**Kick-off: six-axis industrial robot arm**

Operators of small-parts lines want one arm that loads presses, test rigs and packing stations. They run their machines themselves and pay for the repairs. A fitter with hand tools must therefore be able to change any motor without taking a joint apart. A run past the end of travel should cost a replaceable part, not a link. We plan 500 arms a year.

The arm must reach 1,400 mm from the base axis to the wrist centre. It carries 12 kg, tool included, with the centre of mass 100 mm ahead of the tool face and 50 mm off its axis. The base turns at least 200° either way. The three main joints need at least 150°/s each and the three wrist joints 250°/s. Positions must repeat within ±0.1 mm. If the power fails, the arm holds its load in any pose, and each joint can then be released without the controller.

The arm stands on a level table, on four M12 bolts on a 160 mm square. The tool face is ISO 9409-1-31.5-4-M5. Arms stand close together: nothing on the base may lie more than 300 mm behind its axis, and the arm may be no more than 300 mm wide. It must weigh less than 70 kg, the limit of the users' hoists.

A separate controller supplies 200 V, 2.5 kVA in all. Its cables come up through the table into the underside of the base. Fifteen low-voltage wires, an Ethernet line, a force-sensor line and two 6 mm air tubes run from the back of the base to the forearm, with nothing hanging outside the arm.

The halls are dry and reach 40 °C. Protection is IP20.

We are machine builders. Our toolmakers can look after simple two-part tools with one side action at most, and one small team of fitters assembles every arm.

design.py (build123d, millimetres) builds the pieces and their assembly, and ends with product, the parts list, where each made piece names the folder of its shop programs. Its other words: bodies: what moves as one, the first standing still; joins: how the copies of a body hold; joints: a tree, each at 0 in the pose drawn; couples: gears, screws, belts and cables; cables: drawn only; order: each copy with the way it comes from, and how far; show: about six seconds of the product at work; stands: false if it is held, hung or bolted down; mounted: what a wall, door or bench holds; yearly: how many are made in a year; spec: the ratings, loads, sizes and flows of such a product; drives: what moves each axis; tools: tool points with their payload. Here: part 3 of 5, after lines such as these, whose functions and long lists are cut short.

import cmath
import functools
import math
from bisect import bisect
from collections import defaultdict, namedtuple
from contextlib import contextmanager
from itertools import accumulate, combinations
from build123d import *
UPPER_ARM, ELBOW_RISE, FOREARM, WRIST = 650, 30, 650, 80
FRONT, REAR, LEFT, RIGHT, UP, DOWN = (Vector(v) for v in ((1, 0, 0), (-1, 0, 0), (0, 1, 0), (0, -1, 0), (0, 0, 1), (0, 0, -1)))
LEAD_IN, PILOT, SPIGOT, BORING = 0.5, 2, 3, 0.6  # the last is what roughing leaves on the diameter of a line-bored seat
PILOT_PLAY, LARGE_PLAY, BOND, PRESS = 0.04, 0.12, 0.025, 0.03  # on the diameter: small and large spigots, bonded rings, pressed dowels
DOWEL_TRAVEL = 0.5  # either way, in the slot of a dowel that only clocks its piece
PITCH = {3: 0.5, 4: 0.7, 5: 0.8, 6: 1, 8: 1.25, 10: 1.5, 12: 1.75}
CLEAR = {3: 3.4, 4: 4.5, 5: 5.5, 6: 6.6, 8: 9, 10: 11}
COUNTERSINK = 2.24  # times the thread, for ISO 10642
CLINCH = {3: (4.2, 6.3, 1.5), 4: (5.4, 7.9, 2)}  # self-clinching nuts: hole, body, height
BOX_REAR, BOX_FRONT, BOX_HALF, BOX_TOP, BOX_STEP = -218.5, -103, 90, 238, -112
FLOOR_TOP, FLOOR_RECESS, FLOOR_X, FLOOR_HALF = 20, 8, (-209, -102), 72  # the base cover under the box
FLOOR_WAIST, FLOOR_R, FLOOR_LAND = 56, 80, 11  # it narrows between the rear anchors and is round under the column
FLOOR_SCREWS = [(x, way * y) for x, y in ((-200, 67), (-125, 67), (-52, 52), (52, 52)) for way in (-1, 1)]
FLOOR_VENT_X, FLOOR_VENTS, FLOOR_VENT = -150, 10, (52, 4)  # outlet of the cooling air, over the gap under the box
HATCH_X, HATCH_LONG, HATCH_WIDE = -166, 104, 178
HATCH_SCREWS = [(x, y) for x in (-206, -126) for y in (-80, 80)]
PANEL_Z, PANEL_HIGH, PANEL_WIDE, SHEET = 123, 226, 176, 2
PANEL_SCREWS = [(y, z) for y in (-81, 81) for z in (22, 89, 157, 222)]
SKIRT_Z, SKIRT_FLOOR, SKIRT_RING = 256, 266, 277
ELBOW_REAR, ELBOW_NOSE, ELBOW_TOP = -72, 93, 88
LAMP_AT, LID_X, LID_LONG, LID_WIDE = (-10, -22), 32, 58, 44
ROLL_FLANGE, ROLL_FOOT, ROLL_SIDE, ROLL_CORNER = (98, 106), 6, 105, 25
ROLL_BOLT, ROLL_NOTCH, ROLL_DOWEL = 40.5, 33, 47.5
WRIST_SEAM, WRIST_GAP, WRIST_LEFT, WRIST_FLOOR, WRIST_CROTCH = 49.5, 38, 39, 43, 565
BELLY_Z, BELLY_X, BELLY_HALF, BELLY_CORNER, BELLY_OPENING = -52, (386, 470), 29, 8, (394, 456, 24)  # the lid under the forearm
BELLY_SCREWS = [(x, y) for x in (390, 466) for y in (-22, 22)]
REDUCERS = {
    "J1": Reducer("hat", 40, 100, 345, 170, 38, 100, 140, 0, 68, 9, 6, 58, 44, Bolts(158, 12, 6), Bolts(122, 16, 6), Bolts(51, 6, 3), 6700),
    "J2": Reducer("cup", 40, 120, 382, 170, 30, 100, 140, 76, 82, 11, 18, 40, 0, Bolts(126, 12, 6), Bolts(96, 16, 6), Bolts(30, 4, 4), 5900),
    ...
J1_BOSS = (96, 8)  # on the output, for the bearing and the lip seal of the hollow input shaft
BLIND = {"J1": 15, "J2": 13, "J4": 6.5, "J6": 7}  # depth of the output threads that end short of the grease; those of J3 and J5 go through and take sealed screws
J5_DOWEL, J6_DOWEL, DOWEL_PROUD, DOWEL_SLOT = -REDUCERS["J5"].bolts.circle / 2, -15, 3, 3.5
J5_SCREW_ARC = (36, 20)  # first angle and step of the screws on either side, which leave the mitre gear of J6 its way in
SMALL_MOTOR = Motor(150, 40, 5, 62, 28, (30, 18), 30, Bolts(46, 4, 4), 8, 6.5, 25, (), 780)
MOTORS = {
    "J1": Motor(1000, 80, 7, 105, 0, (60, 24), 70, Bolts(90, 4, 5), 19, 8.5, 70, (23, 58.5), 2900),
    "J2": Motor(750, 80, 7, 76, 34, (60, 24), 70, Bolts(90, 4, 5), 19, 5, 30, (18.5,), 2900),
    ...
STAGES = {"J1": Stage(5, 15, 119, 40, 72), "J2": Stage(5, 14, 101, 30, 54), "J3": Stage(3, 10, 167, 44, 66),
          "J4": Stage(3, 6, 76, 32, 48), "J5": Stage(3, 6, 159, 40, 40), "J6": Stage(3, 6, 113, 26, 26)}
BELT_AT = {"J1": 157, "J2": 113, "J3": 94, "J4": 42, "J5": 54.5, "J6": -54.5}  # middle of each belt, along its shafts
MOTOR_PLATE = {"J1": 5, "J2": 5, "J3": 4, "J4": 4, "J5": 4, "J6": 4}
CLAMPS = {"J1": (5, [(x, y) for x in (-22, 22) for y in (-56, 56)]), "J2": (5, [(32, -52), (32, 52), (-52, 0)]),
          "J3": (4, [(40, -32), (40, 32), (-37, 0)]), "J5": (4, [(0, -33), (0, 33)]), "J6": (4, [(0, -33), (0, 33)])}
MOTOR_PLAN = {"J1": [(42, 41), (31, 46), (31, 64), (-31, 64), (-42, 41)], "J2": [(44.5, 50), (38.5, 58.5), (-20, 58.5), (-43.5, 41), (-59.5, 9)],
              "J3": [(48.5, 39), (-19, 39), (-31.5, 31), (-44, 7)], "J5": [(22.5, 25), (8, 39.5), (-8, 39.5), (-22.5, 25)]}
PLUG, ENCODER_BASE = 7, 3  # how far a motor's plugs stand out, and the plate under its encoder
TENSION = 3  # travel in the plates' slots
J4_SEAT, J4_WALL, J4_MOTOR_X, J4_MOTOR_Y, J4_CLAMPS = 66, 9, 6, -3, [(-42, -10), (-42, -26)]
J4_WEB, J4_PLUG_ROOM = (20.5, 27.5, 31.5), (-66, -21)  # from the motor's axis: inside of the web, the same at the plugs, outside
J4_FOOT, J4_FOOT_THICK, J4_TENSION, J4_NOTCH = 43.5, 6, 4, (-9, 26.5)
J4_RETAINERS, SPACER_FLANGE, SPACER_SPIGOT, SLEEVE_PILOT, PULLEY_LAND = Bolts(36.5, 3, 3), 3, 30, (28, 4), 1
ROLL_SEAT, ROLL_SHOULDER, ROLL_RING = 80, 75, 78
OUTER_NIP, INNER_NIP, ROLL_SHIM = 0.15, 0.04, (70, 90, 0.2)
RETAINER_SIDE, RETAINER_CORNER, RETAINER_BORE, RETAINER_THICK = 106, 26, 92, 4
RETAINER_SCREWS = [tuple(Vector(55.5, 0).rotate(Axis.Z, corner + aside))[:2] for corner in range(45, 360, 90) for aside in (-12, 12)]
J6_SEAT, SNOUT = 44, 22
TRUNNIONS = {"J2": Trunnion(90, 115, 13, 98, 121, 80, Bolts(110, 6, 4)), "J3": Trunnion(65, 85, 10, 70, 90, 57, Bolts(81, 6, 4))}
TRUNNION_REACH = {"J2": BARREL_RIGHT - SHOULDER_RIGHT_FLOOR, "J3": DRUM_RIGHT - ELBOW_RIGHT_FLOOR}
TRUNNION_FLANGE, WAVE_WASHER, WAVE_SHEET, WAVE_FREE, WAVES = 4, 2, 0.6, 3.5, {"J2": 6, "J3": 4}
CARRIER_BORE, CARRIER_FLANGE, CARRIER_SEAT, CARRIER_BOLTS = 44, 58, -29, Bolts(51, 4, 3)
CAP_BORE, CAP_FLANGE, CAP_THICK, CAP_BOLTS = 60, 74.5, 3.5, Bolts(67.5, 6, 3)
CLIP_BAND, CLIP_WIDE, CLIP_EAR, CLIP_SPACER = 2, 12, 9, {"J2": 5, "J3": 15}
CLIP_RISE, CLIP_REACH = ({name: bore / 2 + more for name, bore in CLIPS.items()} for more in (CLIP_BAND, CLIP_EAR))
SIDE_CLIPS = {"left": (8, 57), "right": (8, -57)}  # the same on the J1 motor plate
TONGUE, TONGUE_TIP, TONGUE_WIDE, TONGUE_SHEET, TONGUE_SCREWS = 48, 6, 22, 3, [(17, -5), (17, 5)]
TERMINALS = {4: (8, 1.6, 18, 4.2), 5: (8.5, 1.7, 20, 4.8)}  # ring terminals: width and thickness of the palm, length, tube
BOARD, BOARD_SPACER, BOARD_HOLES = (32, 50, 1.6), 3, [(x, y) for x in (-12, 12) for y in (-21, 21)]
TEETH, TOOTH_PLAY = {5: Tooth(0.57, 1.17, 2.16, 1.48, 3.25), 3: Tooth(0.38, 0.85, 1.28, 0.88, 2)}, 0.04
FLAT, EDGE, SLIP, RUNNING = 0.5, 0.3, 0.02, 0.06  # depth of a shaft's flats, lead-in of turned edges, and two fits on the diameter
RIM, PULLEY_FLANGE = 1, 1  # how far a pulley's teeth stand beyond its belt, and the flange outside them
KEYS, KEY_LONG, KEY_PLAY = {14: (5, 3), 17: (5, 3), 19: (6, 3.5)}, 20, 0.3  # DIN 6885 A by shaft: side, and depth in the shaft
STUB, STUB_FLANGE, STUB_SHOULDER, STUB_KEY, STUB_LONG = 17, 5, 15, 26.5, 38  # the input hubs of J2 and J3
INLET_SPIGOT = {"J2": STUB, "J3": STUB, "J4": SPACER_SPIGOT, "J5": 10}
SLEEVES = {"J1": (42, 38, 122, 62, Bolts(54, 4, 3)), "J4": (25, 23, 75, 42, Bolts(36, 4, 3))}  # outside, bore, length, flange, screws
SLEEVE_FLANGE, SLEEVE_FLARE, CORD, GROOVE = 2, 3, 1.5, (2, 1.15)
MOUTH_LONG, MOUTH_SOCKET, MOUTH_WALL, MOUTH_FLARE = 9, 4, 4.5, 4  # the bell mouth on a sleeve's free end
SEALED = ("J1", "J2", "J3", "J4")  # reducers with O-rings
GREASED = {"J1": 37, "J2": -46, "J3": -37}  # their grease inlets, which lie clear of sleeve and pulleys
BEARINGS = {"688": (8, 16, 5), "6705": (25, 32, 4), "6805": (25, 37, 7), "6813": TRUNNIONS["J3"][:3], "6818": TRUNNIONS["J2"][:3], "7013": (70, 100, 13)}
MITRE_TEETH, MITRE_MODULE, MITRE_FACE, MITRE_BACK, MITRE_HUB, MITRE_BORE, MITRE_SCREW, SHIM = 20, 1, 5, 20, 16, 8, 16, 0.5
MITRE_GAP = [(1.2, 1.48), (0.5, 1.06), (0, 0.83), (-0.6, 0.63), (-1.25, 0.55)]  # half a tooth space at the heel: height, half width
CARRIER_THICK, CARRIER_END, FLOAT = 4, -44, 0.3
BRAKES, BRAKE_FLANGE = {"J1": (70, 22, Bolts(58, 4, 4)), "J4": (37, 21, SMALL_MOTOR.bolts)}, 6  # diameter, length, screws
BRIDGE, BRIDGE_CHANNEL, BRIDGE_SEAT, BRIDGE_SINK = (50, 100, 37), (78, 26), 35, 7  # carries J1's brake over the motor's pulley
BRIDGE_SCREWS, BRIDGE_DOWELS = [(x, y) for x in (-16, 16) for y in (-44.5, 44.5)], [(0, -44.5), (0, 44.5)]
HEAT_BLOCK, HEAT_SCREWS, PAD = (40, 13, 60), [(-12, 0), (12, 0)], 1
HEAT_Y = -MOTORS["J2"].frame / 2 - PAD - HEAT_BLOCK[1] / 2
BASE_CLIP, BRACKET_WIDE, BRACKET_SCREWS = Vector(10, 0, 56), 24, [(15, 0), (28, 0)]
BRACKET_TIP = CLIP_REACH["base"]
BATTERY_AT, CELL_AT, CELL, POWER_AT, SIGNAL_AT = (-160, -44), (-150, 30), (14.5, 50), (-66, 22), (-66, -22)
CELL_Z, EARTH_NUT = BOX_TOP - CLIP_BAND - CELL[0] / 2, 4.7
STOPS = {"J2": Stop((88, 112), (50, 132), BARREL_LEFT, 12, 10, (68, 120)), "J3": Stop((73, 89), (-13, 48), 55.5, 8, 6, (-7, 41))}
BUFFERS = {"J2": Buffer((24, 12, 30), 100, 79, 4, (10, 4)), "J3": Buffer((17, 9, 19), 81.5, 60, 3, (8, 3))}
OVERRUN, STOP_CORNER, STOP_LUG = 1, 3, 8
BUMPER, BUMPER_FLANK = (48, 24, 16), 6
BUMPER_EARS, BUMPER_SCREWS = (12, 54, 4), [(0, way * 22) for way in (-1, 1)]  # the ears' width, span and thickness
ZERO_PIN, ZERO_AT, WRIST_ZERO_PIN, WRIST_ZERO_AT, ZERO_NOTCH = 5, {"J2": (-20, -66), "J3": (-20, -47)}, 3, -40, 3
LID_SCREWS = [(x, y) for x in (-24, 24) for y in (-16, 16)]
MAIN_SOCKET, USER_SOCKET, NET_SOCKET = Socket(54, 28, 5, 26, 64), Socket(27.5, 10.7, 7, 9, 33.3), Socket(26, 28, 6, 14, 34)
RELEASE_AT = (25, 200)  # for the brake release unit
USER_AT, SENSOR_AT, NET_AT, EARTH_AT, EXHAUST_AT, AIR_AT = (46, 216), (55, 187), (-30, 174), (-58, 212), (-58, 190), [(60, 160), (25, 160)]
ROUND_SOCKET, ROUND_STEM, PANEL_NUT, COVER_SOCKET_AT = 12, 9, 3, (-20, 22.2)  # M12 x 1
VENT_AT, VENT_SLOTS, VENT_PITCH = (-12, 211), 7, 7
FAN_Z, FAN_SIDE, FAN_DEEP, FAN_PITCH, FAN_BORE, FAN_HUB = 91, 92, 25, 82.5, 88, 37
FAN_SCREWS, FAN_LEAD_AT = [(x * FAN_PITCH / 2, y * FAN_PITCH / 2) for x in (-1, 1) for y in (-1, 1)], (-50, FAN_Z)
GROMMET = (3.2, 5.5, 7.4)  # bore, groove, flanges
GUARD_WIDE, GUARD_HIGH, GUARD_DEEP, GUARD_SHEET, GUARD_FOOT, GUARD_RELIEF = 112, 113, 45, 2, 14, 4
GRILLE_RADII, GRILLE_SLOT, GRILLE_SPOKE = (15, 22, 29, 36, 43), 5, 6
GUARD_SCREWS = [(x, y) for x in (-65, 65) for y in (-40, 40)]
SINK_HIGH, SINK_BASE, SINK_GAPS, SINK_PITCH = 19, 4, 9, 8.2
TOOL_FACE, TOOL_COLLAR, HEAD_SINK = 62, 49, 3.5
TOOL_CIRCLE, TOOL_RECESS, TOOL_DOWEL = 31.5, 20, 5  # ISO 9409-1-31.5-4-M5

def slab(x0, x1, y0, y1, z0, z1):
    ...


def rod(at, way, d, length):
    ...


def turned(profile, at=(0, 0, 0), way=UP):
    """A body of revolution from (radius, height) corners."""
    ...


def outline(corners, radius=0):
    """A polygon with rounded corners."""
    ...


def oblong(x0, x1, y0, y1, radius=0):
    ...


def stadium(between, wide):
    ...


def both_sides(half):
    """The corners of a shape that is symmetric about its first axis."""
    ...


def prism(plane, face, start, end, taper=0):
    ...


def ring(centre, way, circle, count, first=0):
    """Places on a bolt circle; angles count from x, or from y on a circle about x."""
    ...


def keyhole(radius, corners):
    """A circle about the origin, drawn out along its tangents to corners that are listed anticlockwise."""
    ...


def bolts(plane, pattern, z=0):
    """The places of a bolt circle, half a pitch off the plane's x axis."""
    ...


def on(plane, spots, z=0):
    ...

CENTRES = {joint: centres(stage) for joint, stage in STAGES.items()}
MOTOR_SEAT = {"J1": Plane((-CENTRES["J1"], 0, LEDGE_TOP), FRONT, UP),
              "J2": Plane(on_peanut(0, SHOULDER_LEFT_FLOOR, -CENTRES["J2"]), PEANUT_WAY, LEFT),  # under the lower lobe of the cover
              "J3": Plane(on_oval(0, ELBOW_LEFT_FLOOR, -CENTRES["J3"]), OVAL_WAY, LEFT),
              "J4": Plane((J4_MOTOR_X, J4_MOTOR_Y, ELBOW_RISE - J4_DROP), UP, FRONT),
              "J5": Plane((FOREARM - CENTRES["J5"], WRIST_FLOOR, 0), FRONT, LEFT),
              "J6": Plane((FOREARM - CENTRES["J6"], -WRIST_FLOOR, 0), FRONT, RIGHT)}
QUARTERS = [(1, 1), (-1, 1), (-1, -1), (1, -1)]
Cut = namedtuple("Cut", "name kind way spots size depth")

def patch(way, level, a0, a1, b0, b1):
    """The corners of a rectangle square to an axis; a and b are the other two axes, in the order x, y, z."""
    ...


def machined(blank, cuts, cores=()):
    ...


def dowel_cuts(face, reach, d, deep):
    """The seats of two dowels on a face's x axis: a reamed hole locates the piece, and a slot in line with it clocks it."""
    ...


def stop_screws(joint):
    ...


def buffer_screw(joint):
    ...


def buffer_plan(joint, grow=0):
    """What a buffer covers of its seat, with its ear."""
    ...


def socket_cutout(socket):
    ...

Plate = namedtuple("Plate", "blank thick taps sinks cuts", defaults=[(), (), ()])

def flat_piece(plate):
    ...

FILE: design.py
def pierced(face, spots, thread):
    """A blank with its screw holes."""
    with BuildSketch() as blank:
        add(face)
        with Locations(*spots):
            Circle(CLEAR[thread] / 2, mode=Mode.SUBTRACT)
    return blank.face()


def circle_spots(pattern):
    return [(p.X, p.Y) for p in bolts(Plane.XY, pattern)]


def output_spots(joint):
    """The screws of a reducer's output; at J5 they stand on either side of the dowel."""
    pattern = REDUCERS[joint].bolts
    if joint != "J5":
        return circle_spots(pattern)
    first, step = J5_SCREW_ARC
    return both_sides([tuple(Vector(pattern.circle / 2, 0).rotate(Axis.Z, first + k * step))[:2] for k in range(pattern.count // 2)])


BATTERY_SEAT, CELL_SEAT = Plane((*BATTERY_AT, BOX_TOP), LEFT, DOWN), Plane((CELL_AT[0], CELL_AT[1] + CELL[0] / 2 + CLIP_EAR, BOX_TOP), LEFT, DOWN)
HATCH_STUDS = {3: on(BATTERY_SEAT, BOARD_HOLES, -SHEET), 4: on(CELL_SEAT, [(0, 0)], -SHEET)}  # flush, for the battery and its board


def base_hatch():
    with BuildSketch() as blank:
        add(pierced(oblong(HATCH_X - HATCH_LONG / 2, HATCH_X + HATCH_LONG / 2, -HATCH_WIDE / 2, HATCH_WIDE / 2, 3), HATCH_SCREWS, 4))
        for d, spots in HATCH_STUDS.items():
            with Locations(*((p.X, p.Y) for p in spots)):
                Circle(d / 2, mode=Mode.SUBTRACT)
    return Plate(blank.face(), SHEET)


def make_base_hatch():
    return flat_piece(base_hatch())


def arm_3_lid():
    return Plate(pierced(oblong(-LID_LONG / 2, LID_LONG / 2, -LID_WIDE / 2, LID_WIDE / 2, 6), LID_SCREWS, 3), SHEET)


def make_arm_3_lid():
    return flat_piece(arm_3_lid())


def arm_4_lid():
    return Plate(pierced(oblong(*BELLY_X, -BELLY_HALF, BELLY_HALF, BELLY_CORNER), BELLY_SCREWS, 3), SHEET)


def make_arm_4_lid():
    return flat_piece(arm_4_lid())


BRACKET_SEAT = Plane((BASE_CLIP.X, -CLIP_RISE["base"], FLOOR_RECESS), RIGHT, UP)


def base_cover():
    with BuildSketch() as blank:
        add([oblong(*FLOOR_X, -FLOOR_HALF, FLOOR_HALF, 6), oblong(FLOOR_VENT_X, 0, -FLOOR_WAIST, FLOOR_WAIST)])
        Circle(FLOOR_R)
        fillet([corner for corner in blank.vertices() if abs(abs(corner.Y) - FLOOR_WAIST) < 0.1], 6)
        with Locations(*FLOOR_SCREWS, *((p.X, p.Y) for p in on(BRACKET_SEAT, BRACKET_SCREWS))):
            Circle(CLEAR[4] / 2, mode=Mode.SUBTRACT)
        with Locations(POWER_AT, SIGNAL_AT):
            add(socket_cutout(MAIN_SOCKET), mode=Mode.SUBTRACT)
        with Locations((FLOOR_VENT_X, 0)), GridLocations(2 * FLOOR_VENT[1], FLOOR_VENT[0] + 6, FLOOR_VENTS, 2):
            SlotOverall(*FLOOR_VENT, rotation=90, mode=Mode.SUBTRACT)
    return Plate(blank.face(), SHEET)


def make_base_cover():
    return flat_piece(base_cover())


def connector_plate():
    """Seen from inside the base."""
    with BuildSketch() as blank:
        add(pierced(oblong(-PANEL_WIDE / 2, PANEL_WIDE / 2, PANEL_Z - PANEL_HIGH / 2, PANEL_Z + PANEL_HIGH / 2, 3),
                    [*PANEL_SCREWS, *((y, FAN_Z + z) for y, z in FAN_SCREWS)], 4))
        with Locations(FAN_LEAD_AT):
            Circle(GROMMET[1] / 2, mode=Mode.SUBTRACT)
        with Locations(EARTH_AT):
            Circle(CLEAR[5] / 2, mode=Mode.SUBTRACT)
        with Locations((0, FAN_Z)):
            Circle(FAN_BORE / 2, mode=Mode.SUBTRACT)
            with Locations(*GUARD_SCREWS):
                Circle(CLINCH[3][0] / 2, mode=Mode.SUBTRACT)
        with Locations(SENSOR_AT, RELEASE_AT, EXHAUST_AT, *AIR_AT):
            Circle(ROUND_SOCKET / 2 + 0.15, mode=Mode.SUBTRACT)
        for socket, at in ((USER_SOCKET, USER_AT), (NET_SOCKET, NET_AT)):
            with Locations(at):
                add(socket_cutout(socket), mode=Mode.SUBTRACT)
        with Locations(VENT_AT), GridLocations(VENT_PITCH, 0, VENT_SLOTS, 1):
            SlotOverall(20, 3, rotation=90, mode=Mode.SUBTRACT)  # upper outlet of the cooling air
    return Plate(blank.face(), SHEET)


def make_connector_plate():
    return flat_piece(connector_plate())


def stop_plate(joint):
    """Seen from the left, upside down."""
    stop, screws = STOPS[joint], [(x, -y) for x, y in stop_screws(joint)]
    with BuildSketch() as blank:
        with Locations(Rot(0, 0, 90)):
            Circle(stop.radii[1])
            Circle(stop.radii[0], mode=Mode.SUBTRACT)
        add(outline([(0, 0), *(tuple(Vector(200, 0).rotate(Axis.Z, -angle))[:2] for angle in stop.arc)]), mode=Mode.INTERSECT)
        fillet(blank.vertices(), STOP_CORNER)
    if joint == "J3":
        return Plate(blank.face(), stop.thick, sinks=[(stop.thread, screws)])
    return Plate(blank.face(), stop.thick, cuts=[Cut("screw holes", "drill", UP, on(Plane.XY, screws, stop.thick), CLEAR[stop.thread], stop.thick + 1)])


def make_j2_stop_plate():
    return flat_piece(stop_plate("J2"))


def make_j3_stop_plate():
    return flat_piece(stop_plate("J3"))


def motor_plate(joint):
    """The motor's pilot in the middle, and slots in which the plate slides to tension the belt."""
    motor, (thread, clamps) = MOTORS[joint], CLAMPS[joint]
    with BuildSketch() as blank:
        add(outline(both_sides(MOTOR_PLAN[joint]), 4))
        Circle(motor.pilot / 2 + (-1 if joint == "J1" else 0.15), mode=Mode.SUBTRACT)
        with Locations(*clamps):
            SlotCenterToCenter(TENSION, CLEAR[thread], mode=Mode.SUBTRACT)
        if joint == "J2":
            with Locations((0, HEAT_Y)), Locations(*HEAT_SCREWS):
                Circle(CLEAR[4] / 2, mode=Mode.SUBTRACT)
    thick, taps = MOTOR_PLATE[joint], [(motor.bolts.thread, circle_spots(motor.bolts))]
    if joint == "J1":  # bored and dowelled, which centres the brake on the shaft
        return Plate(blank.face(), thick, [*taps, (4, [*BRIDGE_SCREWS, *SIDE_CLIPS.values()])],
                     cuts=[Cut("pilot of the motor", "seat", UP, [(0, 0, -0.5)], motor.pilot + PILOT_PLAY, thick + 0.5),
                           *dowel_cuts(Plane((0, 0, thick), LEFT, UP), BRIDGE_DOWELS[1][1], 4, thick + 0.5)])
    return Plate(blank.face(), thick, taps)


def make_j1_motor_plate():
    return flat_piece(motor_plate("J1"))


def make_j2_motor_plate():
    return flat_piece(motor_plate("J2"))


def make_j3_motor_plate():
    return flat_piece(motor_plate("J3"))


def make_wrist_motor_plate():
    return flat_piece(motor_plate("J5"))


def j4_retainer():
    """Ends the nose of arm 3, and clamps the outer ring of the J4 bearing; its x is upward."""
    with BuildSketch() as blank:
        RectangleRounded(RETAINER_SIDE, RETAINER_SIDE, RETAINER_CORNER)
        Circle(RETAINER_BORE / 2, mode=Mode.SUBTRACT)
        with Locations((-ROLL_SIDE / 2, 0)):
            Rectangle(2 * ZERO_NOTCH, ZERO_PIN, mode=Mode.SUBTRACT)
    return Plate(blank.face(), RETAINER_THICK, sinks=[(4, RETAINER_SCREWS)])


def make_j4_retainer():
    return flat_piece(j4_retainer())


# ---- Bent sheet, with an inner radius of one thickness
def bent_section(corners, thick):
    """The section of a strip, from the corners of its middle line; all bends are square."""
    points = [Vector(c) for c in corners]
    normals = [(b - a).normalized().rotate(Axis.Z, 90) * (thick / 2) for a, b in zip(points, points[1:])]
    shifts = [normals[0], *(a + b for a, b in zip(normals, normals[1:])), normals[-1]]
    face = outline([tuple(p)[:2] for p in (*(p + s for p, s in zip(points, shifts)), *(p - s for p, s in zip(points[::-1], shifts[::-1])))])
    for point, shift, a, b in zip(points[1:], shifts[1:], normals, normals[1:]):
        inward = shift * math.copysign(1, a.cross(b).Z)
        for corner, radius in ((point + inward, thick), (point - inward, 2 * thick)):
            face = face.fillet_2d(radius, [face.vertices().sort_by_distance(corner)[0]])
    return face


BRACKET_LINE = [(BRACKET_SCREWS[1][0] + 7, SHEET / 2), (SHEET / 2, SHEET / 2), (SHEET / 2, BASE_CLIP.Z - FLOOR_RECESS)]
TONGUE_LINE = [(TONGUE_SCREWS[0][0] + TONGUE_TIP, TONGUE_SHEET / 2), (-TONGUE_SHEET / 2, TONGUE_SHEET / 2), (-TONGUE_SHEET / 2, -TONGUE - TONGUE_TIP)]


def make_cable_bracket():
    with BuildPart() as bracket:
        extrude(Plane.XZ * bent_section(BRACKET_LINE, SHEET), amount=BRACKET_WIDE / 2, both=True)
        with Locations(*BRACKET_SCREWS):
            Hole(CLEAR[4] / 2)
        with Locations(Plane((0, 0, BRACKET_LINE[-1][1] - BRACKET_TIP), z_dir=REAR)):
            Hole(CLINCH[4][0] / 2)
    return bracket.part


def harness_bracket_cuts():
    return [Cut("clip screw", "tap", REAR, [(-TONGUE_SHEET, 0, -TONGUE)], 4, TONGUE_SHEET + 2)]


def make_harness_bracket():
    with BuildPart() as bracket:
        extrude(Plane.XZ * bent_section(TONGUE_LINE, TONGUE_SHEET), amount=TONGUE_WIDE / 2, both=True)
        with Locations(*TONGUE_SCREWS):
            Hole(CLEAR[4] / 2)
    return machined(bracket.part, harness_bracket_cuts())


def grille():
    """Five rings of slots, too narrow for a finger."""
    with BuildSketch() as slots:
        for radius in GRILLE_RADII:
            spoke = math.degrees((GRILLE_SLOT + GRILLE_SPOKE) / 2 / radius)
            for quarter in range(4):
                SlotArc(Edge.make_circle(radius, start_angle=90 * quarter + spoke, end_angle=90 * quarter + 90 - spoke), GRILLE_SLOT)
    return slots.sketch


def make_fan_cover():
    """A box with open corners and a foot on either side."""
    t, x, y, top = GUARD_SHEET, (GUARD_WIDE - GUARD_SHEET) / 2, (GUARD_HIGH - GUARD_SHEET) / 2, GUARD_DEEP - GUARD_SHEET / 2
    foot = GUARD_WIDE / 2 + GUARD_FOOT
    with BuildPart() as cover:
        extrude(Plane.XZ * bent_section([(-foot, t / 2), (-x, t / 2), (-x, top), (x, top), (x, t / 2), (foot, t / 2)], t), amount=y - GUARD_RELIEF, both=True)
        extrude(Plane.YZ * bent_section([(-y, t / 2), (-y, top), (y, top), (y, t / 2)], t), amount=x - GUARD_RELIEF, both=True)
        extrude(Plane.XY.offset(GUARD_DEEP) * grille(), amount=t, dir=DOWN, mode=Mode.SUBTRACT)
        with Locations(*GUARD_SCREWS):
            Hole(CLEAR[3] / 2 + 0.2)
    return cover.part


# ---- The J4 motor's bracket, about the motor's flange: a plate, a web beside the motor, and a foot on the rear face of arm 3
J4_HEEL = ELBOW_REAR - J4_MOTOR_X - J4_FOOT_THICK
J4_FOOT_HOLES = [(z - MOTOR_SEAT["J4"].origin.Z, J4_MOTOR_Y - y) for y, z in J4_CLAMPS]


def j4_motor_bracket_cuts():
    (inside, plugs, outside), frame, thick, sole = J4_WEB, SMALL_MOTOR.frame, MOTOR_PLATE["J4"], J4_HEEL + J4_FOOT_THICK
    return [*(Cut("slot to tension the belt", "slot", DOWN, [(x + way * J4_TENSION / 2, y, sole + 0.5) for way in (-1, 1)], 5, J4_FOOT_THICK + 0.5) for x, y in J4_FOOT_HOLES),
            Cut("pilot of the motor", "seat", UP, [(0, 0, -1)], SMALL_MOTOR.pilot + PILOT_PLAY, thick + 1),
            Cut("motor screws", "drill", UP, bolts(Plane.XY, SMALL_MOTOR.bolts, thick), CLEAR[4], thick + 1),
            Cut("room for the motor", "pocket", RIGHT, patch(RIGHT, inside, -frame, frame, J4_HEEL - 20, 0), 20, frame + 1),
            Cut("room for its plugs", "pocket", RIGHT, patch(RIGHT, plugs, -frame, frame, *J4_PLUG_ROOM), 20, plugs - inside),
            Cut("back of the web", "pocket", LEFT, patch(LEFT, outside, -frame, frame, sole, thick + 20), 20, J4_FOOT - outside),
            Cut("notch for a boss of the cover", "pocket", LEFT, patch(LEFT, J4_NOTCH[1], -frame, J4_NOTCH[0], J4_HEEL - 10, sole + 5), 8, J4_FOOT - J4_NOTCH[1])]


def make_j4_motor_bracket():
    half = SMALL_MOTOR.frame / 2
    return machined(prism(Plane.XY, oblong(-half, half, -half, J4_FOOT), J4_HEEL, MOTOR_PLATE["J4"]), j4_motor_bracket_cuts())


# ---- The bridge of the J1 brake, on the motor plate
def brake_bridge_cuts():
    (long, _, top), (wide, high), (d, _, screws) = BRIDGE, BRIDGE_CHANNEL, BRAKES["J1"]
    return [Cut("channel for the belt", "pocket", DOWN, patch(DOWN, high, -long / 2 - 12, long / 2 + 12, -wide / 2, wide / 2), 20, high),
            Cut("seat of the brake", "seat", UP, [(0, 0, BRIDGE_SEAT)], d + PILOT_PLAY, top - BRIDGE_SEAT),
            Cut("way of the hub", "recess", UP, [(0, 0, high - 1)], collar(MOTORS["J1"].shaft).d + 3, BRIDGE_SEAT - high + 1),
            Cut("brake screws", "tap", UP, bolts(Plane.XY, screws, BRIDGE_SEAT), screws.thread, BRIDGE_SEAT - high + 2),
            Cut("counterbores", "recess", UP, on(Plane.XY, BRIDGE_SCREWS, top - BRIDGE_SINK), 8, BRIDGE_SINK),
            Cut("screw holes", "drill", UP, on(Plane.XY, BRIDGE_SCREWS, top - BRIDGE_SINK), CLEAR[4], top - BRIDGE_SINK + 0.5),
            Cut("dowel holes", "ream", UP, on(Plane.XY, BRIDGE_DOWELS, top), 4 - PRESS, top + 0.5)]


def make_brake_bridge():
    with BuildPart() as block:
        Box(*BRIDGE, align=(Align.CENTER, Align.CENTER, Align.MIN))
    return machined(block.part, brake_bridge_cuts())


# ---- Cooling
def heat_sink_section():
    with BuildSketch() as section:
        Rectangle(FAN_SIDE, SINK_HIGH, align=(Align.CENTER, Align.MIN))
        with GridLocations(SINK_PITCH, 0, SINK_GAPS, 1):
            SlotOverall(2 * (SINK_HIGH - SINK_BASE), SINK_PITCH - 2, rotation=90, mode=Mode.SUBTRACT)
    return section.face()


def heat_sink_cuts():
    return [Cut("fan screws", "tap", RIGHT, on(Plane.XZ, FAN_SCREWS), 4, 10)]


def make_heat_sink():
    return machined(prism(Plane.XY, heat_sink_section(), -FAN_SIDE / 2, FAN_SIDE / 2), heat_sink_cuts())


def heat_block_cuts():
    return [Cut("screws", "tap", UP, on(Plane.XY, HEAT_SCREWS), 4, 8)]


def make_heat_block():
    with BuildPart() as block:
        Box(*HEAT_BLOCK, align=(Align.CENTER, Align.CENTER, Align.MAX))
    return machined(block.part, heat_block_cuts())


# ---- Turned pieces: outside and bore as steps of (diameter, end) from a start, what is drilled afterward, and the radius of the bore's first edge
Round = namedtuple("Round", "start outside bore cuts flats flare", defaults=[(), (), (), 0])


def contour(start, steps, inside=False):
    """The (radius, height) corners of a row of steps, with a lead-in on every edge."""
    way, corners = -1 if inside else 1, []
    for k, (d, end) in enumerate(steps):
        low = steps[k - 1][1] if k else start
        rise, fall = (min(EDGE, way * (d - steps[n][0]) / 4) if 0 <= n < len(steps) else EDGE for n in (k - 1, k + 1))
        corners += [(d / 2 - way * rise, low), (d / 2, low + rise)] if rise > 0 else [(d / 2, low)]
        corners += [(d / 2, end - fall), (d / 2 - way * fall, end)] if fall > 0 else [(d / 2, end)]
    return corners


def two_flats(d, low, high):
    """What two flats for set screws take from a shaft, toward x and y."""
    return [slab(d / 2 - FLAT, d, -d, d, low, high), slab(-d, d, d / 2 - FLAT, d, low, high)]


def round_piece(piece):
    bore = contour(piece.start, piece.bore, True) or [(0, piece.start), (0, piece.outside[-1][1])]
    if piece.flare:
        bore[:2] = [(piece.bore[0][0] / 2, piece.start)]
    blank = turned([*contour(piece.start, piece.outside), *bore[::-1]])
    if piece.flare:
        blank = blank.fillet(piece.flare, blank.edges().filter_by(GeomType.CIRCLE).sort_by_distance((0, 0, piece.start))[:1])
    return machined(blank, piece.cuts, [body for flat in piece.flats for body in two_flats(*flat)])


def flange_holes(pattern, z, thick, way=DOWN):
    return Cut("screw holes", "drill", way, bolts(Plane.XY, pattern, z), CLEAR[pattern.thread], thick + 0.5)


def sunk_holes(pattern, z, thick):
    return [flange_holes(pattern, z, thick, UP), Cut("counterbores", "recess", UP, bolts(Plane.XY, pattern, z - HEAD_SINK), 2 * pattern.thread, HEAD_SINK)]


def trunnion(joint):
    """From the floor of the right cheek into the bearing; its shoulder loads the inner ring through a wave washer."""
    size, reach = TRUNNIONS[joint], TRUNNION_REACH[joint]
    return Round(-TRUNNION_FLANGE, [(size.flange, 0), (size.spigot - LARGE_PLAY, reach - WAVE_WASHER), (size.bore - PILOT_PLAY, reach + size.wide)],
                 [(size.free, reach + size.wide)], [flange_holes(size.bolts, -TRUNNION_FLANGE, TRUNNION_FLANGE)])


def make_j2_trunnion():
    return round_piece(trunnion("J2"))


def make_j3_trunnion():
    return round_piece(trunnion("J3"))


def keyway(shaft, middle):
    """The seat of a key in a shaft, toward x."""
    wide, deep = KEYS[shaft]
    return Cut("keyway", "slot", FRONT, [(shaft / 2 - deep, 0, middle + way * (KEY_LONG - wide) / 2) for way in (-1, 1)], wide, deep)


def input_hub():
    """Carries the driven pulley of J2 or J3, keyed and against a shoulder, on the wave generator, in which its spigot centres it."""
    gear = REDUCERS["J2"]
    return Round(-PILOT, [(STUB - SLIP, 0), (gear.shaft - 1, STUB_FLANGE), (STUB + 4, STUB_SHOULDER), (STUB - SLIP, STUB_LONG)], (),
                 [flange_holes(gear.inlet, 0, STUB_FLANGE), keyway(STUB, STUB_KEY)])


def make_input_hub():
    return round_piece(input_hub())


def j4_spacer():
    """Carries the J4 pulley on the wave generator, in which its spigot centres it."""
    gear, (_, d, wide) = REDUCERS["J4"], BEARINGS["6705"]
    length = J4_SEAT - PILOT - BELT_AT["J4"] + half_width("J4", False) - wide - PULLEY_LAND
    return Round(-PILOT, [(SPACER_SPIGOT - SLIP, 0), (gear.shaft, SPACER_FLANGE), (d - SLIP, length)], [(gear.bore, length)],
                 [flange_holes(gear.inlet, 0, SPACER_FLANGE)], [(d, length - 12, length)])


def make_j4_spacer():
    return round_piece(j4_spacer())


def j4_clamp_ring():
    """Through it the forearm's flange clamps the inner ring of the J4 bearing."""
    bore, _, wide = BEARINGS["7013"]
    long = ROLL_FLANGE[0] - ROLL_SEAT - wide - ROLL_SHIM[2] + INNER_NIP
    return Round(0, [(ROLL_RING, long)], [(bore + LARGE_PLAY, long)])


def make_j4_clamp_ring():
    return round_piece(j4_clamp_ring())


def sleeve(joint):
    """Keeps the harness off the fast hollow shaft."""
    d, bore, length, flange, screws = SLEEVES[joint]
    pilot = [(SLEEVE_PILOT[0] - SLIP, SLEEVE_PILOT[1])] * (joint == "J4")
    return Round(-SLEEVE_FLANGE, [(flange, 0), *pilot, (d - 2 * SLIP, length - SLEEVE_FLANGE)], [(bore, length - SLEEVE_FLANGE)],
                 [flange_holes(screws, -SLEEVE_FLANGE, SLEEVE_FLANGE)], flare=SLEEVE_FLARE)


def make_j1_sleeve():
    return round_piece(sleeve("J1"))


def make_j4_sleeve():
    return round_piece(sleeve("J4"))


def bell_mouth(joint):
    """Bonded on the sleeve beyond the pulley and its screws; the harness bends over its radius."""
    d, bore, *_ = SLEEVES[joint]
    start = MOUTH_SOCKET - MOUTH_LONG
    return Round(start, [(bore + 2 * MOUTH_WALL, MOUTH_SOCKET)], [(bore, 0), (d, MOUTH_SOCKET)], flare=MOUTH_FLARE)


def make_j1_bell_mouth():
    return round_piece(bell_mouth("J1"))


def make_j4_bell_mouth():
    return round_piece(bell_mouth("J4"))


def bevel_carrier():
    """Along J5, from the wrist centre to the right: holds the pinion shaft, and is arm 5's right journal, on which the bearing floats."""
    (_, seat, wide), (journal, _, long), start, end = BEARINGS["688"], BEARINGS["6805"], MITRE_BACK + SHIM, -CARRIER_END
    return Round(start, [(CARRIER_BORE - PILOT_PLAY, -CARRIER_SEAT), (CARRIER_FLANGE, CARRIER_THICK - CARRIER_SEAT), (journal + 3, end - long - FLOAT),
                         (journal - SLIP, end)],
                 [(seat + BOND, start + wide), (seat - 2.5, end - wide), (seat + BOND, end)],
                 [flange_holes(CARRIER_BOLTS, CARRIER_THICK - CARRIER_SEAT, CARRIER_THICK, UP)])


def make_bevel_carrier():
    return round_piece(bevel_carrier())


def wrist_cap():
    _, seat, wide = BEARINGS["6805"]
    end = -CARRIER_END - WRIST_FLOOR
    return Round(end - wide, [(CAP_BORE - PILOT_PLAY, 0), (CAP_FLANGE, CAP_THICK)], [(seat + BOND, end), (seat - 4, CAP_THICK)],
                 [flange_holes(CAP_BOLTS, CAP_THICK, CAP_THICK, UP)])


def make_wrist_cap():
    return round_piece(wrist_cap())


def pinion_shaft():
    (d, _, wide), end = BEARINGS["688"], half_width("J6", False) - BELT_AT["J6"]
    start = MITRE_BACK / 2
    return Round(start, [(d - SLIP, MITRE_BACK + SHIM + wide), (d + 2, -CARRIER_END - wide), (d - SLIP, end)],
                 flats=[(d, start, MITRE_BACK - 1), (d, 1 - CARRIER_END, end)])


def make_pinion_shaft():
    return round_piece(pinion_shaft())


def tool_flange():
    """On the J6 output, with eight screws and a dowel; its face is that of ISO 9409-1-31.5-4-M5, with the dowel hole at the top."""
    gear = REDUCERS["J6"]
    thick = WRIST - J6_SEAT - gear.length
    return Round(-PILOT, [(TOOL_COLLAR, 1), (TOOL_FACE, thick)], [(gear.output, 0), (8, thick - 6), (TOOL_RECESS, thick)],
                 [Cut("tool threads", "tap", UP, ring((0, 0, thick), UP, TOOL_CIRCLE, 4, 45), 5, thick + 2),
                  Cut("dowel hole", "ream", UP, [(TOOL_CIRCLE / 2, 0, thick)], TOOL_DOWEL, thick + 1), *sunk_holes(gear.bolts, thick, thick),
                  Cut("seat of the dowel", "ream", DOWN, [(J6_DOWEL, 0, 0)], 5 - PRESS, 5.5)])


def make_tool_flange():
    return round_piece(tool_flange())


def arm_4_flange_cuts():
    gear, thick = REDUCERS["J4"], ROLL_FLANGE[1] - ROLL_FLANGE[0]
    deep = J4_SEAT + gear.length - ROLL_FLANGE[0]
    return [Cut("seat of the output", "seat", DOWN, [(0, 0, deep)], gear.output, deep),
            Cut("way of the sleeve", "recess", DOWN, [(0, 0, thick + 0.5)], SLEEVES["J4"][3] + 2, thick + 0.5 - deep),
            Cut("output bolts", "drill", DOWN, bolts(Plane.XY, gear.bolts, deep), CLEAR[4], thick - deep + 0.3),
            Cut("zero notch", "slot", DOWN, [(x - ROLL_SIDE / 2, 0, thick / 2) for x in (-3, ZERO_NOTCH)], ZERO_PIN, thick / 2),
            Cut("arm 4 bolts", "tap", DOWN, [(x * ROLL_BOLT, y * ROLL_BOLT, 0) for x, y in QUARTERS], 5, thick + 2),
            Cut("dowel holes", "ream", DOWN, [(0, way * ROLL_DOWEL, 0) for way in (-1, 1)], 4 - PRESS, thick + 0.5)]


def make_arm_4_flange():
    with BuildPart() as flange:
        with BuildSketch():
            RectangleRounded(ROLL_SIDE, ROLL_SIDE, ROLL_CORNER)
        extrude(amount=ROLL_FLANGE[1] - ROLL_FLANGE[0])
    return machined(flange.part, arm_4_flange_cuts())


# ---- Boards
def bare_board():
    with BuildPart() as board:
        with BuildSketch():
            Rectangle(*BOARD[:2])
            with Locations(*BOARD_HOLES):
                Circle(1.6, mode=Mode.SUBTRACT)
        extrude(amount=BOARD[2])
    return board.part


def make_gyro_board():
    return bare_board()


def make_battery_board():
    return bare_board()


# ---- Standard parts
def hexagon(across_flats, low, high):
    with BuildPart() as body:
        with BuildSketch(Plane.XY.offset(low)):
            RegularPolygon(across_flats / 2, 6, major_radius=False)
        extrude(amount=high - low)
    return body.part


def tube(bore, outer, low, high):
    return turned([(bore / 2, low), (outer / 2, low), (outer / 2, high), (bore / 2, high)])


def shank(d, length):
    tip = 0.6 * PITCH[d]
    return [(0, -length), (d / 2 - tip, -length), (d / 2, tip - length), (d / 2, 0)]


def make_screw(d, length):
    head, key = {3: (5.5, 2.5), 4: (7, 3), 5: (8.5, 4), 6: (10, 5), 8: (13, 6), 10: (16, 8), 12: (18, 10)}[d]
    return turned([*shank(d, length), (head / 2, 0), (head / 2, 0.9 * d), (head / 2 - 0.1 * d, d), (0, d)]) - hexagon(key, 0.45 * d, d)


def make_button_screw(d, length):
    head, high, key = {3: (5.7, 1.65, 2), 4: (7.6, 2.2, 2.5), 5: (9.5, 2.75, 3)}[d]
    with BuildPart() as screw:
        with BuildSketch(Plane.XZ):
            with BuildLine():
                Polyline((0.65 * key, high), (0, high), *shank(d, length), (head / 2, 0), (head / 2, 0.3))
                RadiusArc((0.65 * key, high), (head / 2, 0.3), 0.6 * head)
            make_face()
        revolve(axis=Axis.Z)
        add(hexagon(key, 0.35 * high, high), mode=Mode.SUBTRACT)
    return screw.part


def make_countersunk_screw(d, length):
    head = COUNTERSINK * d / 2
    return turned([*shank(d, length)[:-1], (d / 2, d / 2 - head), (head, 0), (0, 0)]) - hexagon({4: 2.5, 6: 4}[d], -0.4 * d, 0)


def make_key(wide):
    return prism(Plane.XY, stadium(KEY_LONG - wide, wide), 0, wide)


def make_set_screw(d, length):
    return turned([*shank(d, length), (0, 0)]) - hexagon(d / 2, -0.4 * d, 0)


WASHERS = {3: (3.2, 7, 0.5), 4: (4.3, 9, 0.8), 5: (5.3, 10, 1), 6: (6.4, 12, 1.6), 10: (10.5, 20, 2), 12: (13, 24, 2.5)}
SMALL_WASHER = (3.2, 6, 0.5)  # ISO 7092


def make_washer(bore, outer, thick):
    return tube(bore, outer, 0, thick)


def make_earth_nut():
    return hexagon(8, 0, EARTH_NUT) - tube(0, 5, 0, EARTH_NUT)


def make_lock_nut(d):
    flats = {3: 5.5, 4: 7}[d]
    return hexagon(flats, 0, 0.8 * d) + tube(0, 0.9 * flats, 0, d + 1) - tube(0, d, 0, d + 1)


def make_clinch_nut(d):
    hole, body, high = CLINCH[d]
    return turned([(d / 2, -0.9), (hole / 2, -0.9), (hole / 2, 0), (body / 2, 0), (body / 2, high), (d / 2, high)])


def make_stud(d, length):
    return turned([(r, -z) for r, z in (*shank(d, length), (0, 0))])


def terminal_mouth(d):
    wide, _, long, barrel = TERMINALS[d]
    return Vector(long - wide / 2, 0, barrel / 2)


def make_ring_terminal(d):
    (wide, thick, _, barrel), mouth = TERMINALS[d], terminal_mouth(d)
    with BuildPart() as terminal:
        extrude(keyhole(wide / 2, [(mouth.X - 5, -barrel / 3), (mouth.X - 5, barrel / 3)]), amount=thick, dir=UP)
        add(rod(mouth + UP * 0.1, REAR, barrel, 7))
        add(rod(mouth + UP * 0.1, REAR, barrel - thick, 5), mode=Mode.SUBTRACT)
        Hole(WASHERS[d][0] / 2)
    return terminal.part


def make_battery():
    return round_piece(Round(-CELL[1] / 2, [(CELL[0], CELL[1] / 2)]))


def make_grommet():
    bore, groove, flange = GROMMET
    return round_piece(Round(-SHEET - 1.2, [(flange, -SHEET), (groove, 0), (flange, 1.2)], [(bore, 1.2)]))


def make_spacer(d, length):
    return tube(d + 0.2, 2 * d, 0, length)


def make_buffer(joint):
    pad = BUFFERS[joint]
    with BuildPart() as buffer:
        add(make_pad(*pad.size))
        extrude(pierced(buffer_plan(joint), buffer_screw(joint), pad.thread), amount=pad.ear[1], dir=UP)
    return buffer.part


def make_stop_pad():
    with BuildPart() as pad:
        add(make_pad(*BUMPER))
        chamfer(pad.edges().filter_by(Axis.Y).group_by(Axis.Z)[-1], BUMPER_FLANK)
        add(make_pad(*BUMPER_EARS))
        with Locations(*BUMPER_SCREWS):
            Hole(CLEAR[4] / 2)
    return pad.part


def make_shim():
    return tube(MITRE_BORE + 0.1, MITRE_BORE + 2.5, 0, SHIM)

def make_dowel(d, length):
    return turned([(0, 0), (0.4 * d, 0), (d / 2, 0.1 * d), (d / 2, length - 0.1 * d), (0.4 * d, length), (0, length)])


def make_o_ring(bore):
    with BuildPart() as seal:
        Torus((bore + CORD) / 2, CORD / 2)
    return seal.part


def make_bearing_ring(code, outer):
    bore, outside, wide = BEARINGS[code]
    race, ball = round(bore + 0.32 * (outside - bore), 1) / 2 + 0.05 * outer, wide / 4 + 0.02 * outer
    rib = [(race, wide / 2 + ball), (race + wide / 4, wide / 2 + ball), (race + wide / 4, wide / 2 - ball), (race, wide / 2 - ball)] * (code in ("6813", "6818", "7013"))
    return turned([*(contour(0, [(outside, wide)]) if outer else [(bore / 2, 0), (bore / 2, wide)]), (race, wide), *rib, (race, 0)])


def make_wave_washer(joint):
    """Drawn at its working height, at which it presses with 160 N at J2 and 50 N at J3."""
    size, wave = TRUNNIONS[joint], (WAVE_WASHER - WAVE_SHEET) / 2
    turns = [math.radians(7.5 * k) for k in range(48)]
    rims = [Edge.make_spline([(r * math.cos(t), r * math.sin(t), wave + wave * math.cos(WAVES[joint] * t)) for t in turns], periodic=True)
            for r in (size.bore / 2 + 0.1, size.spigot / 2 - 0.2)]
    with BuildPart() as washer:
        extrude(Face.make_surface_from_curves(*rims), amount=WAVE_SHEET, dir=UP)
    return washer.part


def make_clip(bore):
    """A P-clip: its screw at the origin, its loop about y."""
    reach, rise = bore / 2 + CLIP_EAR, bore / 2 + CLIP_BAND
    with BuildPart() as clip:
        with BuildSketch(Plane.XZ):
            add(oblong(-reach, 6, 0, CLIP_BAND))
            with Locations((-reach, rise)):
                Circle(rise)
                Circle(bore / 2, mode=Mode.SUBTRACT)
        extrude(amount=CLIP_WIDE / 2, both=True)
        Hole(CLEAR[4] / 2)
    return clip.part


def make_pad(long, wide, thick):
    with BuildPart() as pad:
        Box(long, wide, thick, align=(Align.CENTER, Align.CENTER, Align.MIN))
    return pad.part


# ---- Strain wave reducers: housing with circular spline, output with flexspline and crossed rollers, input with wave generator
# In the hat type the housing has the flexspline and the output the circular spline.
def seal_bores(joint):
    """The O-rings in a reducer's seat and in its output face. Each encloses the holes that lead into a link; the seats of J1 and J4 have blind ones."""
    gear = REDUCERS[joint]
    return gear.mount.circle + 2 * gear.mount.thread if joint in TRUNNIONS else gear.pilot + 4, gear.output - 8


def seal_groove(bore, z):
    return tube(bore + CORD - GROOVE[0], bore + CORD + GROOVE[0], z - GROOVE[1], z + GROOVE[1])


def input_end(joint):
    """Where the pulley, hub or gear meets the input, from the reducer's seat."""
    return {"J1": SKIRT_Z - BELT_AT["J1"] - half_width("J1", False) + PILOT, "J6": MITRE_BACK / 2 - J6_SEAT}.get(joint, -PILOT)


def grease_inlet(joint):
    return Vector(GREASED[joint], 0, -PILOT)


def housing_cuts(joint):
    gear = REDUCERS[joint]
    if joint in ("J1", "J4", "J6"):
        cuts = [Cut("mounting holes", "drill", DOWN, bolts(Plane.XY, gear.mount), CLEAR[gear.mount.thread], gear.high + 0.2)]
    else:
        cuts = [Cut("mounting threads", "tap", DOWN, bolts(Plane.XY, gear.mount), gear.mount.thread, max(gear.cover, 6) + 0.5)]
    if joint == "J1":
        cuts.append(Cut("sleeve threads", "tap", DOWN, bolts(Plane.XY, SLEEVES[joint][4], -PILOT), 3, 6))
    if joint in GREASED:
        cuts.append(Cut("grease inlet", "tap", DOWN, [grease_inlet(joint)], 5, gear.cover + PILOT))
    return cuts


def output_cuts(joint):
    gear = REDUCERS[joint]
    cuts = [Cut("output threads", "tap", UP, on(Plane.XY, output_spots(joint), gear.length), gear.bolts.thread, BLIND.get(joint, gear.cap + 0.5))]
    if joint == "J4":
        cuts.append(Cut("sleeve threads", "tap", UP, bolts(Plane.XY, SLEEVES[joint][4], gear.length), 3, 4.8))
    if joint == "J5":
        cuts.append(Cut("dowel slot", "slot", UP, [(J5_DOWEL + way * DOWEL_TRAVEL, 0, gear.length - DOWEL_SLOT) for way in (-1, 1)], 4, DOWEL_SLOT))
    if joint == "J6":
        ends = [Vector(J6_DOWEL + way * DOWEL_TRAVEL, 0, gear.length - DOWEL_SLOT).rotate(Axis.Z, 45) for way in (-1, 1)]
        cuts.append(Cut("dowel slot", "slot", UP, ends, 5, DOWEL_SLOT))
    return cuts


def input_cuts(joint):
    gear = REDUCERS[joint]
    return [Cut("input threads", "tap", UP if joint == "J1" else DOWN, bolts(Plane.XY, gear.inlet, input_end(joint)), gear.inlet.thread, 9)] if gear.inlet else []


def cup_radius(gear):
    return 1.27 * gear.size


def mesh_span(gear):
    """Where the teeth begin and end."""
    under = gear.length - gear.cap
    return (under - 0.4 * gear.size, under - 2.5) if gear.kind == "hat" else (gear.cover + 0.2, min(gear.cover + gear.high, 2 * gear.cover + 0.7 * gear.size) / 2)


def make_reducer_housing(joint):
    gear = REDUCERS[joint]
    cup, top, low = cup_radius(gear), mesh_span(gear)[1], -SNOUT if joint == "J6" else -PILOT
    hole, race = (gear.bore if joint == "J1" else gear.shaft + RUNNING) / 2, ((ROLL_SHOULDER if joint == "J4" else gear.output) + RUNNING) / 2
    if gear.kind == "hat":
        spline = [(race, gear.cover), (cup, gear.cover), (cup, top), (cup - 1, top), (cup - 1, gear.cover)]
    else:
        spline = [(race, top), (cup + RUNNING, top), (cup + RUNNING, gear.cover)]
    body = turned([(hole, low), *contour(low, [(gear.pilot - SLIP, 0), (gear.outer, gear.high)]), (race, gear.high), *spline, (hole, gear.cover)])
    return machined(body, housing_cuts(joint), [seal_groove(seal_bores(joint)[0], 0)] * (joint in SEALED))


def make_reducer_output(joint):
    gear = REDUCERS[joint]
    cup, (start, top), under = cup_radius(gear), mesh_span(gear), gear.length - gear.cap
    hole, journal = {"J1": gear.shaft + RUNNING, "J4": SLEEVE_PILOT[0]}.get(joint, 0) / 2, gear.output - (LARGE_PLAY if joint == "J1" else SLIP)
    steps = [(ROLL_SHOULDER, ROLL_SEAT - J4_SEAT)] if joint == "J4" else [(gear.output - SLIP, gear.high), (journal - 1, gear.high + 1)]
    steps += [(journal, gear.length), *[(gear.spigot - SLIP, gear.length + SPIGOT)] * bool(gear.spigot), *[(J1_BOSS[0], gear.length + J1_BOSS[1])] * (joint == "J1")]
    if gear.kind == "hat":
        low = gear.cover + 0.2
        spline = [(cup + RUNNING, under), (cup + RUNNING, start), (cup + 4, start), (cup + 4, low)]
    else:
        low = under if joint == "J6" else top + 0.2  # J6's rollers run in front of its gear set, the others' round it
        spline = [(cup - 1, under), (cup - 1, gear.cover + 0.5), (cup, gear.cover + 0.5), (cup, under), *[(cup + 1, under), (cup + 1, low)] * (low < under)]
    body = turned([*contour(low, steps), (hole, steps[-1][1]), (hole, under), *spline])
    return machined(body, output_cuts(joint), [seal_groove(seal_bores(joint)[1], gear.length)] * (joint in SEALED))


def make_reducer_input(joint):
    gear, end = REDUCERS[joint], input_end(joint)
    (low, top), cam = mesh_span(gear), 2 * cup_radius(gear) - 2 - RUNNING
    if joint == "J1":
        return round_piece(Round(gear.cover + 0.2, [(gear.shaft - SLIP, low), (cam, top), (gear.shaft - SLIP, end)], [(gear.bore, end)], input_cuts(joint)))
    if joint == "J6":  # with a shoulder for the mitre gear
        return round_piece(Round(end, [(MITRE_BORE - SLIP, MITRE_BACK + SHIM - J6_SEAT), (gear.shaft, low), (cam, top)], flats=[(MITRE_BORE, end, MITRE_BACK - J6_SEAT - 1)]))
    body = round_piece(Round(end, [(gear.shaft, low), (cam, top)], [(gear.bore, top)] * bool(gear.bore), input_cuts(joint)))
    return body - tube(0, INLET_SPIGOT[joint], end, end + PILOT + 0.5)


# ---- Servo motors and brakes
def motor_section(motor):
    """Square, with its corners hollowed for the flange screws."""
    near = motor.bolts.circle / math.sqrt(8) - motor.bolts.thread
    with BuildSketch() as section:
        Rectangle(motor.frame, motor.frame)
        with PolarLocations(0, 4):
            add(oblong(near, motor.frame, near, motor.frame, motor.bolts.thread), mode=Mode.SUBTRACT)
    return section.face()


def plug_at(motor, encoder):
    """The middle of the power plug or of the encoder's plug."""
    z = -motor.stator - motor.brake - ENCODER_BASE + PLUG if encoder else -motor.stator + 4 * PLUG
    return Vector((-0.15 if encoder else 0.15) * motor.frame, (motor.frame + PLUG) / 2, z)


def plug_body(motor, encoder):
    x, _, z = plug_at(motor, encoder)
    return slab(x - motor.frame / 8, x + motor.frame / 8, motor.frame / 2, motor.frame / 2 + PLUG, z - PLUG, z + PLUG)


def make_motor_stator(joint):
    motor = MOTORS[joint]
    with BuildPart() as stator:
        extrude(motor_section(motor), amount=motor.stator, dir=DOWN)
        extrude(pierced(oblong(*(way * motor.frame / 2 for way in (-1, 1, -1, 1)), 3), circle_spots(motor.bolts), motor.bolts.thread), amount=motor.flange, dir=DOWN)
        add([tube(0, motor.pilot, 0, PILOT), plug_body(motor, False)])
        add([tube(0, motor.shaft + RUNNING, -motor.stator, -20), tube(0, motor.frame / 2 + 1, 8 - motor.stator, -12), tube(0, motor.shaft + 2 + RUNNING, -14, PILOT)],
            mode=Mode.SUBTRACT)
    return stator.part


def make_motor_rotor(joint):
    motor = MOTORS[joint]
    rear, disc = -motor.stator - motor.brake, -motor.stator - motor.brake / 2
    brake = [(motor.shaft, disc - 2), (0.7 * motor.frame, disc + 2)] * bool(motor.brake)
    steps = [(motor.encoder[0] - 8, rear - 8), *brake, (motor.shaft, 8.2 - motor.stator), (motor.frame / 2, -12.2),
             (motor.shaft + 2, motor.shoulder), (motor.shaft, motor.reach)]
    flats = [] if motor.keys else [(motor.shaft, motor.shoulder + 2, motor.reach)]
    return round_piece(Round(rear - 10, steps, cuts=[keyway(motor.shaft, at) for at in motor.keys], flats=flats))


def make_motor_brake(joint):
    motor = MOTORS[joint]
    rear, disc = -motor.stator - motor.brake, -motor.stator - motor.brake / 2
    return machined(prism(Plane.XY, motor_section(motor), rear, -motor.stator), [], [tube(0, motor.shaft + 1, rear, 0), tube(0, 0.7 * motor.frame + 2, disc - 2.2, disc + 2.2)])


def make_motor_encoder(joint):
    motor = MOTORS[joint]
    rear, (d, long) = -motor.stator - motor.brake, motor.encoder
    with BuildPart() as encoder:
        add([prism(Plane.XY, motor_section(motor), rear - ENCODER_BASE, rear), tube(0, d, rear - long, rear), plug_body(motor, True)])
        add([tube(0, motor.shaft + 1, rear - 8, rear), tube(0, d - 5, rear - long + 3, rear - 6)], mode=Mode.SUBTRACT)
    return encoder.part


def brake_cuts(joint):
    _, long, screws = BRAKES[joint]
    return [flange_holes(screws, 0, long) if joint == "J1" else Cut("flange threads", "tap", DOWN, bolts(Plane.XY, screws), screws.thread, BRAKE_FLANGE)]


def brake_hub(joint):
    """Stands on the pulley (J1) or on the shaft's shoulder (J4); its collar lies beyond the field."""
    (d, long, _), motor = BRAKES[joint], MOTORS[joint]
    hub, neck = collar(motor.shaft), motor.shaft + (11 if motor.keys else 6)
    start = motor.shoulder - MOTOR_PLATE[joint] + (2 * half_width(joint, True) + hub.long - BRIDGE_SEAT) * (joint == "J1")
    return Round(start, [(neck, 4), (0.7 * d, 8), (neck, long + 1), (hub.d, long + 1 + hub.long)], [(motor.shaft, long + 1 + hub.long)], collar_cuts(motor.shaft, long + 1))


def make_brake_field(joint):
    (d, long, _), motor = BRAKES[joint], MOTORS[joint]
    with BuildPart() as field:
        add(tube(0, d, 0, long))
        if joint == "J4":  # its spigot shares the bracket's bore with the motor's
            with BuildSketch():
                RectangleRounded(motor.frame, motor.frame, 3)
            extrude(amount=BRAKE_FLANGE)
            add(tube(0, motor.pilot, 0.2 - PILOT, 0))
    return machined(field.part, brake_cuts(joint), [tube(0, brake_hub(joint).outside[0][0] + 1, -PILOT, long), tube(0, 0.7 * d + 1, 3.8, 8.2)])


def make_brake_hub(joint):
    return keyed(brake_hub(joint))


# ---- Belts, pulleys and mitre gears. A pulley has the belt's middle at z = 0, a groove on x, and its set screws in a hub beside the teeth.
Collar = namedtuple("Collar", "d long thread screw")


def collar(bore):
    return Collar(bore + 19, 7, 5, 6) if bore in KEYS else Collar(bore + 10, 6, 4, 4)


def set_screw_cuts(bore, outside, thread, z):
    """Two threads, toward the key and the shaft or toward the shaft's two flats."""
    return [Cut("set screw", "tap", way, [way * (outside / 2) + UP * z], thread, (outside - bore) / 2 + 1.2) for way in (FRONT, LEFT)]


def collar_cuts(bore, start):
    hub = collar(bore)
    return set_screw_cuts(bore, hub.d, hub.thread, start + hub.long / 2)


def key_top(shaft):
    return shaft / 2 + KEYS[shaft][0] - KEYS[shaft][1]


def keyed(piece):
    """A round piece with a keyway, if its bore has one."""
    (bore, end), body = piece.bore[-1], round_piece(piece)
    return body - slab(0, key_top(bore) + KEY_PLAY, -KEYS[bore][0] / 2, KEYS[bore][0] / 2, piece.start, end) if bore in KEYS else body


def pitch_radius(stage, teeth):
    return stage.pitch * teeth / (2 * math.pi)


def tip_diameter(stage, teeth):
    return round(2 * (pitch_radius(stage, teeth) - TEETH[stage.pitch].land), 2)


def flanged(joint, on_motor):
    """The motor's pulley guides the belt; but J4's is pushed into its belt, which hangs between the flanges of the driven one."""
    return on_motor != (joint == "J4")


def half_width(joint, on_motor):
    return STAGES[joint].width / 2 + RIM + PULLEY_FLANGE * flanged(joint, on_motor)


def tooth_form(tooth, play=0):
    """Across a groove or a tooth as (along, down): its mouth, and the ends and the middle of its round bottom."""
    r, centre, mouth = tooth.radius - play, tooth.deep - tooth.radius, tooth.mouth / 2 - 2 * play
    return [(-mouth, 0), (-r, centre), (0, centre + r), (r, centre), (mouth, 0)]


def grooves(stage, teeth):
    tip, half = tip_diameter(stage, teeth) / 2, stage.width / 2 + RIM
    first, *bottom, last = ((tip - down, along) for along, down in tooth_form(TEETH[stage.pitch]))
    with BuildSketch() as section:
        with BuildLine():
            ThreePointArc(*bottom)
            Polyline(bottom[-1], last, first, bottom[0])
        make_face()
    with BuildPart() as groove:
        extrude(section.sketch, amount=half, both=True)
    return [groove.part.rotate(Axis.Z, 360 * k / teeth) for k in range(teeth)]


def pulley_blank(joint, on_motor):
    stage, gear, half = STAGES[joint], REDUCERS[joint], half_width(joint, on_motor)
    tip = tip_diameter(stage, stage.driver if on_motor else stage.driven)
    rim = [(tip + stage.pitch, PULLEY_FLANGE - half), (tip, half - PULLEY_FLANGE), (tip + stage.pitch, half)] if flanged(joint, on_motor) else [(tip, half)]
    if joint == "J1" and not on_motor:  # bolted under the hollow input shaft
        return Round(-half, rim, [(gear.bore, half - PILOT), (gear.shaft, half)], [flange_holes(gear.inlet, -half, 2 * half - PILOT)])
    if joint == "J5" and not on_motor:  # bolted on the wave generator
        foot = WRIST_LEFT + PILOT - BELT_AT[joint]
        return Round(foot - PILOT, [(INLET_SPIGOT[joint] - SLIP, foot), (gear.shaft - 1, -half), *rim], [(6, half)], sunk_holes(gear.inlet, half, half - foot))
    _, seat, wide = BEARINGS["6705"]
    bore = MOTORS[joint].shaft if on_motor else {"J4": seat, "J6": MITRE_BORE}.get(joint, STUB)
    land = [(seat + BOND, wide - half), (seat - 2.6, wide + PULLEY_LAND - half)] * (bore == seat)  # between the sleeve's bearing and the spacer
    end = half + collar(bore).long
    return Round(-half, [*rim, (collar(bore).d, end)], [*land, (bore, end)],
                 [*collar_cuts(bore, half), *[Cut("retaining screws", "tap", DOWN, bolts(Plane.XY, J4_RETAINERS, -half), 3, 8)] * (bore == seat)])


def make_pulley(joint, on_motor):
    stage = STAGES[joint]
    return keyed(pulley_blank(joint, on_motor)) - grooves(stage, stage.driver if on_motor else stage.driven)


def make_belt(joint):
    """In place round its pulleys, the motor's at the origin and the driven one on x."""
    stage, span = STAGES[joint], CENTRES[joint]
    tooth, small, large = TEETH[stage.pitch], pitch_radius(stage, stage.driver), pitch_radius(stage, stage.driven)
    lean = math.asin((large - small) / span)
    wrap, run = small * (math.pi / 2 - lean), span * math.cos(lean)
    half = wrap + run + large * (math.pi / 2 + lean)

    def at(s, out):
        """A place s along the pitch line from behind the motor, and out from it."""
        s = (s + half) % (2 * half) - half
        along = min(max(abs(s) - wrap, 0), run) / run
        turn = math.pi - min(abs(s), wrap) / small - max(abs(s) - wrap - run, 0) / large
        radius = small + (large - small) * along + out
        return span * along + radius * math.cos(turn), math.copysign(radius * math.sin(turn), s)

    teeth = [[at(2 * half * k / stage.teeth + s, -tooth.land - down) for s, down in tooth_form(tooth, TOOTH_PLAY)] for k in range(stage.teeth)]
    inside = Wire([edge for (first, *tip, last), (ahead, *_) in zip(teeth, [*teeth[1:], teeth[0]])
                   for edge in (Edge.make_line(first, tip[0]), Edge.make_three_point_arc(*tip), Edge.make_line(tip[-1], last), Edge.make_line(last, ahead))])
    with BuildPart() as belt:
        with BuildSketch():
            with BuildLine():
                for near, far in ((wrap, wrap + run), (-wrap, -wrap - run)):
                    Line(at(near, tooth.back), at(far, tooth.back))
                ThreePointArc(*(at(s, tooth.back) for s in (-wrap, 0, wrap)))
                ThreePointArc(*(at(s, tooth.back) for s in (wrap + run, half, -wrap - run)))
            make_face()
            add(Face(inside), mode=Mode.SUBTRACT)
        extrude(amount=stage.width / 2, both=True)
    return belt.part


def mitre_gear_cuts():
    return set_screw_cuts(MITRE_BORE, MITRE_HUB, 3, MITRE_SCREW)


def make_mitre_gear():
    """The apex of its cone is the origin."""
    pitch, step = MITRE_MODULE * MITRE_TEETH / 2, MITRE_MODULE / math.sqrt(2)
    toe, hub_r = 1 - MITRE_FACE / (pitch * math.sqrt(2)), MITRE_HUB / 2
    heel = [(pitch + step, pitch - step), (hub_r, 2 * pitch - hub_r)]
    blank = turned([(MITRE_BORE / 2, toe * heel[1][1]), *((toe * r, toe * z) for r, z in heel[::-1]), *heel, (hub_r, MITRE_BACK), (MITRE_BORE / 2, MITRE_BACK)])
    gap = Solid.make_loft([Wire.make_polygon([Vector(pitch + h * step, w, pitch - h * step) * f for h, w in both_sides(MITRE_GAP)]) for f in (toe - 0.05, 1.05)], True)
    return machined(blank - [gap.rotate(Axis.Z, 360 * k / MITRE_TEETH) for k in range(MITRE_TEETH)], mitre_gear_cuts())
